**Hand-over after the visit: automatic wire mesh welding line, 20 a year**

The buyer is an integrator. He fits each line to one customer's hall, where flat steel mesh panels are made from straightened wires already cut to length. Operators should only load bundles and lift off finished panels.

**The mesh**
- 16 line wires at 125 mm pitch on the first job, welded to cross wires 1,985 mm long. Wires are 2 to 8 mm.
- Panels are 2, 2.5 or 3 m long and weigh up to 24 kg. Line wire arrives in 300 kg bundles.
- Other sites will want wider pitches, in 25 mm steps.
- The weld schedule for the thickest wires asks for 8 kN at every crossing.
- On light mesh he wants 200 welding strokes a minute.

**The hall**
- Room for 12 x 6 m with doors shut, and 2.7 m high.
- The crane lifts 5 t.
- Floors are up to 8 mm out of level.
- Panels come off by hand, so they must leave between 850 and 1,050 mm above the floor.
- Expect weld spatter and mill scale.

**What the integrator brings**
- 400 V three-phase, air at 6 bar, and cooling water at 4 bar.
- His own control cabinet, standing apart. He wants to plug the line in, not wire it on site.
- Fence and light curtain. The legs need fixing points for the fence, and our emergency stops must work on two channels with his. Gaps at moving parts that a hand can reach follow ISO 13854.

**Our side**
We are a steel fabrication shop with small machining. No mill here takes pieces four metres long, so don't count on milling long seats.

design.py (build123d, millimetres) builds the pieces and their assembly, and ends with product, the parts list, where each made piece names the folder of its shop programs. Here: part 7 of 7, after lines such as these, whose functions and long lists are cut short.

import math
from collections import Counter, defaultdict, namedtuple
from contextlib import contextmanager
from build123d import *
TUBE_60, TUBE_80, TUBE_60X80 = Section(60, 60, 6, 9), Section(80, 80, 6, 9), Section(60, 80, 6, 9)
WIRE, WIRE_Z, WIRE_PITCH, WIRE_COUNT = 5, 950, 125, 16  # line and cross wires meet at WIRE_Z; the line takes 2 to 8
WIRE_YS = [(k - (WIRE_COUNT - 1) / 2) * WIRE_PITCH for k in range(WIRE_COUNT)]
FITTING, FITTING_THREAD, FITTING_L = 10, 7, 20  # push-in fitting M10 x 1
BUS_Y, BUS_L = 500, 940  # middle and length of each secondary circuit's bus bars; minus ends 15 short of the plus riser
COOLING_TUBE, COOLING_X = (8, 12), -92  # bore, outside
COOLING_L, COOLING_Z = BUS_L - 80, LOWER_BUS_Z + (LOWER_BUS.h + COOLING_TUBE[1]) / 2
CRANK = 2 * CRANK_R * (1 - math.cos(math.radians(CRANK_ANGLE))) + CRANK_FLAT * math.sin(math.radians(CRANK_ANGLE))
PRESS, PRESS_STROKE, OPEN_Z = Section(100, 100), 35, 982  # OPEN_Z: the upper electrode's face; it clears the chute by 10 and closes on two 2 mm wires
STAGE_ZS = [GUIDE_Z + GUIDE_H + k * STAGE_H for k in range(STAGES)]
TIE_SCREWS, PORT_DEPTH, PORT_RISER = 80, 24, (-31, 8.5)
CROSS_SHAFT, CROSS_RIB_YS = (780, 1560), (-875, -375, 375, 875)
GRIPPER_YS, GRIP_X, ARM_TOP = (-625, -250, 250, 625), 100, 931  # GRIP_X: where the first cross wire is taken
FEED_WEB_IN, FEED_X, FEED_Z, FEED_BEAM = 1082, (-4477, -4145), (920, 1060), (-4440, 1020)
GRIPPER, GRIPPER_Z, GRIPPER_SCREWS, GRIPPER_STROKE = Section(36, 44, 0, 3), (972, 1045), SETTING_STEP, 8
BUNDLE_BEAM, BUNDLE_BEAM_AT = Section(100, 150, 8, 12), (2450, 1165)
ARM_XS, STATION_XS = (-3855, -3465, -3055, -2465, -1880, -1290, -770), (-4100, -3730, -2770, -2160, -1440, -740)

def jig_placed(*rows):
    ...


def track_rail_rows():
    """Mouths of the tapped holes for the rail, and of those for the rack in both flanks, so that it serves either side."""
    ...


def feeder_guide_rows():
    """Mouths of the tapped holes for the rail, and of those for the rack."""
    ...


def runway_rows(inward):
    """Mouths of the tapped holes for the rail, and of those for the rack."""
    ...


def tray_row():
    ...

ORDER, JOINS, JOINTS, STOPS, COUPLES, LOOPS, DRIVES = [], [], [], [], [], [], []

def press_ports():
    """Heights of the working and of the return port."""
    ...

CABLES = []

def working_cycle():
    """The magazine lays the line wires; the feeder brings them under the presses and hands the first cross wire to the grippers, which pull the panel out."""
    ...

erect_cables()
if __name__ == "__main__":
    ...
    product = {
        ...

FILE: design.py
        "tools": [{"on": "Gripper hook-1", "at": [GRIP_X, GRIPPER_YS[1], WIRE_Z], "payload_kg": 24},  # a panel
                  {"on": "Wire gripper-8", "at": [FEED_BEAM[0] + TUBE_60.w / 2 + GRIPPER.w / 2, WIRE_YS[7], WIRE_Z], "payload_kg": 19},  # its line wires
                  {"on": "Bundle arm-4", "at": [ARM_XS[3], BUNDLE_BEAM_AT[0], 1300], "payload_kg": 300}],  # a bundle
        # The control cabinet, with the isolator and a breaker for each rail, stands apart; its cables end at the plugs on the duct.
        # Rail 500 V 1 kHz, from the weld inverters, 4 x 160 A thermal: welding plug, a PRIMARY (2 x 120 mm2, 180 A as bundled) to each transformer, EARTH to the stud;
        #   in each PRIMARY a 70 mm2 earth core bonds the case, and pilot cores bring back the thermal switch and the current coil.
        # Rail 9 V DC, from the transformers' rectifiers, 8 kA a press in pulses, 2.2 kA thermal: collectors, risers, bus bars,
        #   a JUMPER (flat braid 60 x 18, 600 mm2) to each upper holder; an EARTH lead bonds each minus collector to the frame.
        # Rail 400 V, from six servo drives and one contactor, 39 A in all, by the power plug; power, brake and encoder share one hybrid lead:
        #   pull-out, feeder and cross transfer: a 14 A peak drive (pull-out 20 A) with brake output and braking resistor, and an AXIS_LEAD (2.5 mm2) each;
        #   cross wire separator, comb shaft and line wire separator: a 4 A peak drive with brake output and an INDEX_LEAD (1.5 mm2) each;
        #   magnet rotor: contactor with brake rectifier, MOTOR_LEAD (1.5 mm2).
        # Rail 24 V, from the cabinet's supply, 10 A, with the fieldbus by the signal plug, a BUS_LEAD each to:
        #   both field boxes, and from them to the valve terminals, the stop buttons, the dump valve with its pressure switch, and the flow switch;
        #   from the far one also to the three comb valves, and a SENSOR_LEAD each to the hopper and chute sensors (no wire, no weld) and to the panel sensor;
        #   also a SENSOR_LEAD to each carriage's two limit sensors: past one, whatever the encoder says, the drive brakes to 100 mm/s toward the buffer;
        #   the valve blocks of pull-out and feeder; the valves and end sensors of both edge rails;
        #   the magazine box, and from it a SENSOR_LEAD along the bundle sensors and one along the drop sensors.
        # Each of the five stop buttons opens two channels of the safety controller: weld inhibit, rotor contactor, dump valve, and safe stop 1 of all servos:
        #   they ramp down, then torque goes off and the spring brakes close. Without power the brake alone stops the full magazine within 80.
        # Air, 6 bar, from the service unit: AIR_MAIN to the reservoir and an AIR_BRANCH on to each valve terminal, an AIR_HOSE to each carriage, each edge rail and the comb valves.
        # Water, 31 l/min, from the manifold: WATER_HOSE through the transformers and along bus bars, plus collectors and risers, HOLDER_HOSE through the upper and the lower holders.
        # The fence and light curtain round the moving carriages belong to the site; they open the same two channels.
        "cables": CABLES,
        "tolerances": {"together": [["Upright", piece] for piece in ("Lower beam flange", "Upper beam flange", "Feeder cheek")],
                       "Feeder guide": jig_placed(*feeder_guide_rows()), "Track rail": jig_placed(*track_rail_rows()),
                       "Left runway": jig_placed(*runway_rows(1), tray_row()), "Right runway": jig_placed(*runway_rows(-1))},
        "order": ORDER,
        "show": working_cycle(),
        "carries": [{"on": [f"Bundle arm-{k + 1}" for k in range(len(ARM_XS))], "newtons": 3000},
                    {"on": [f"Chute rib-{k + 1}" for k in range(len(CROSS_RIB_YS))], "newtons": 900}],
        "spec": {"grams": 6500000,
                 "volts": 400,
                 "flows": [{"of": "air", "bar": 6, "in": [2 - PRESS.w / 2 - FITTING_L, WIRE_YS[0], press_ports()[0]], "out": [PORT_RISER[0], WIRE_YS[0], STAGE_ZS[1] - 10],
                            "open": {"press 1": PRESS_STROKE}, "bore": 4},
                           {"of": "water", "bar": 4, "in": [COOLING_X, BUS_Y - COOLING_L / 2 + 2, COOLING_Z + CRANK], "out": [COOLING_X, BUS_Y + COOLING_L / 2 - 2, COOLING_Z + CRANK], "bore": 6}]},
    }
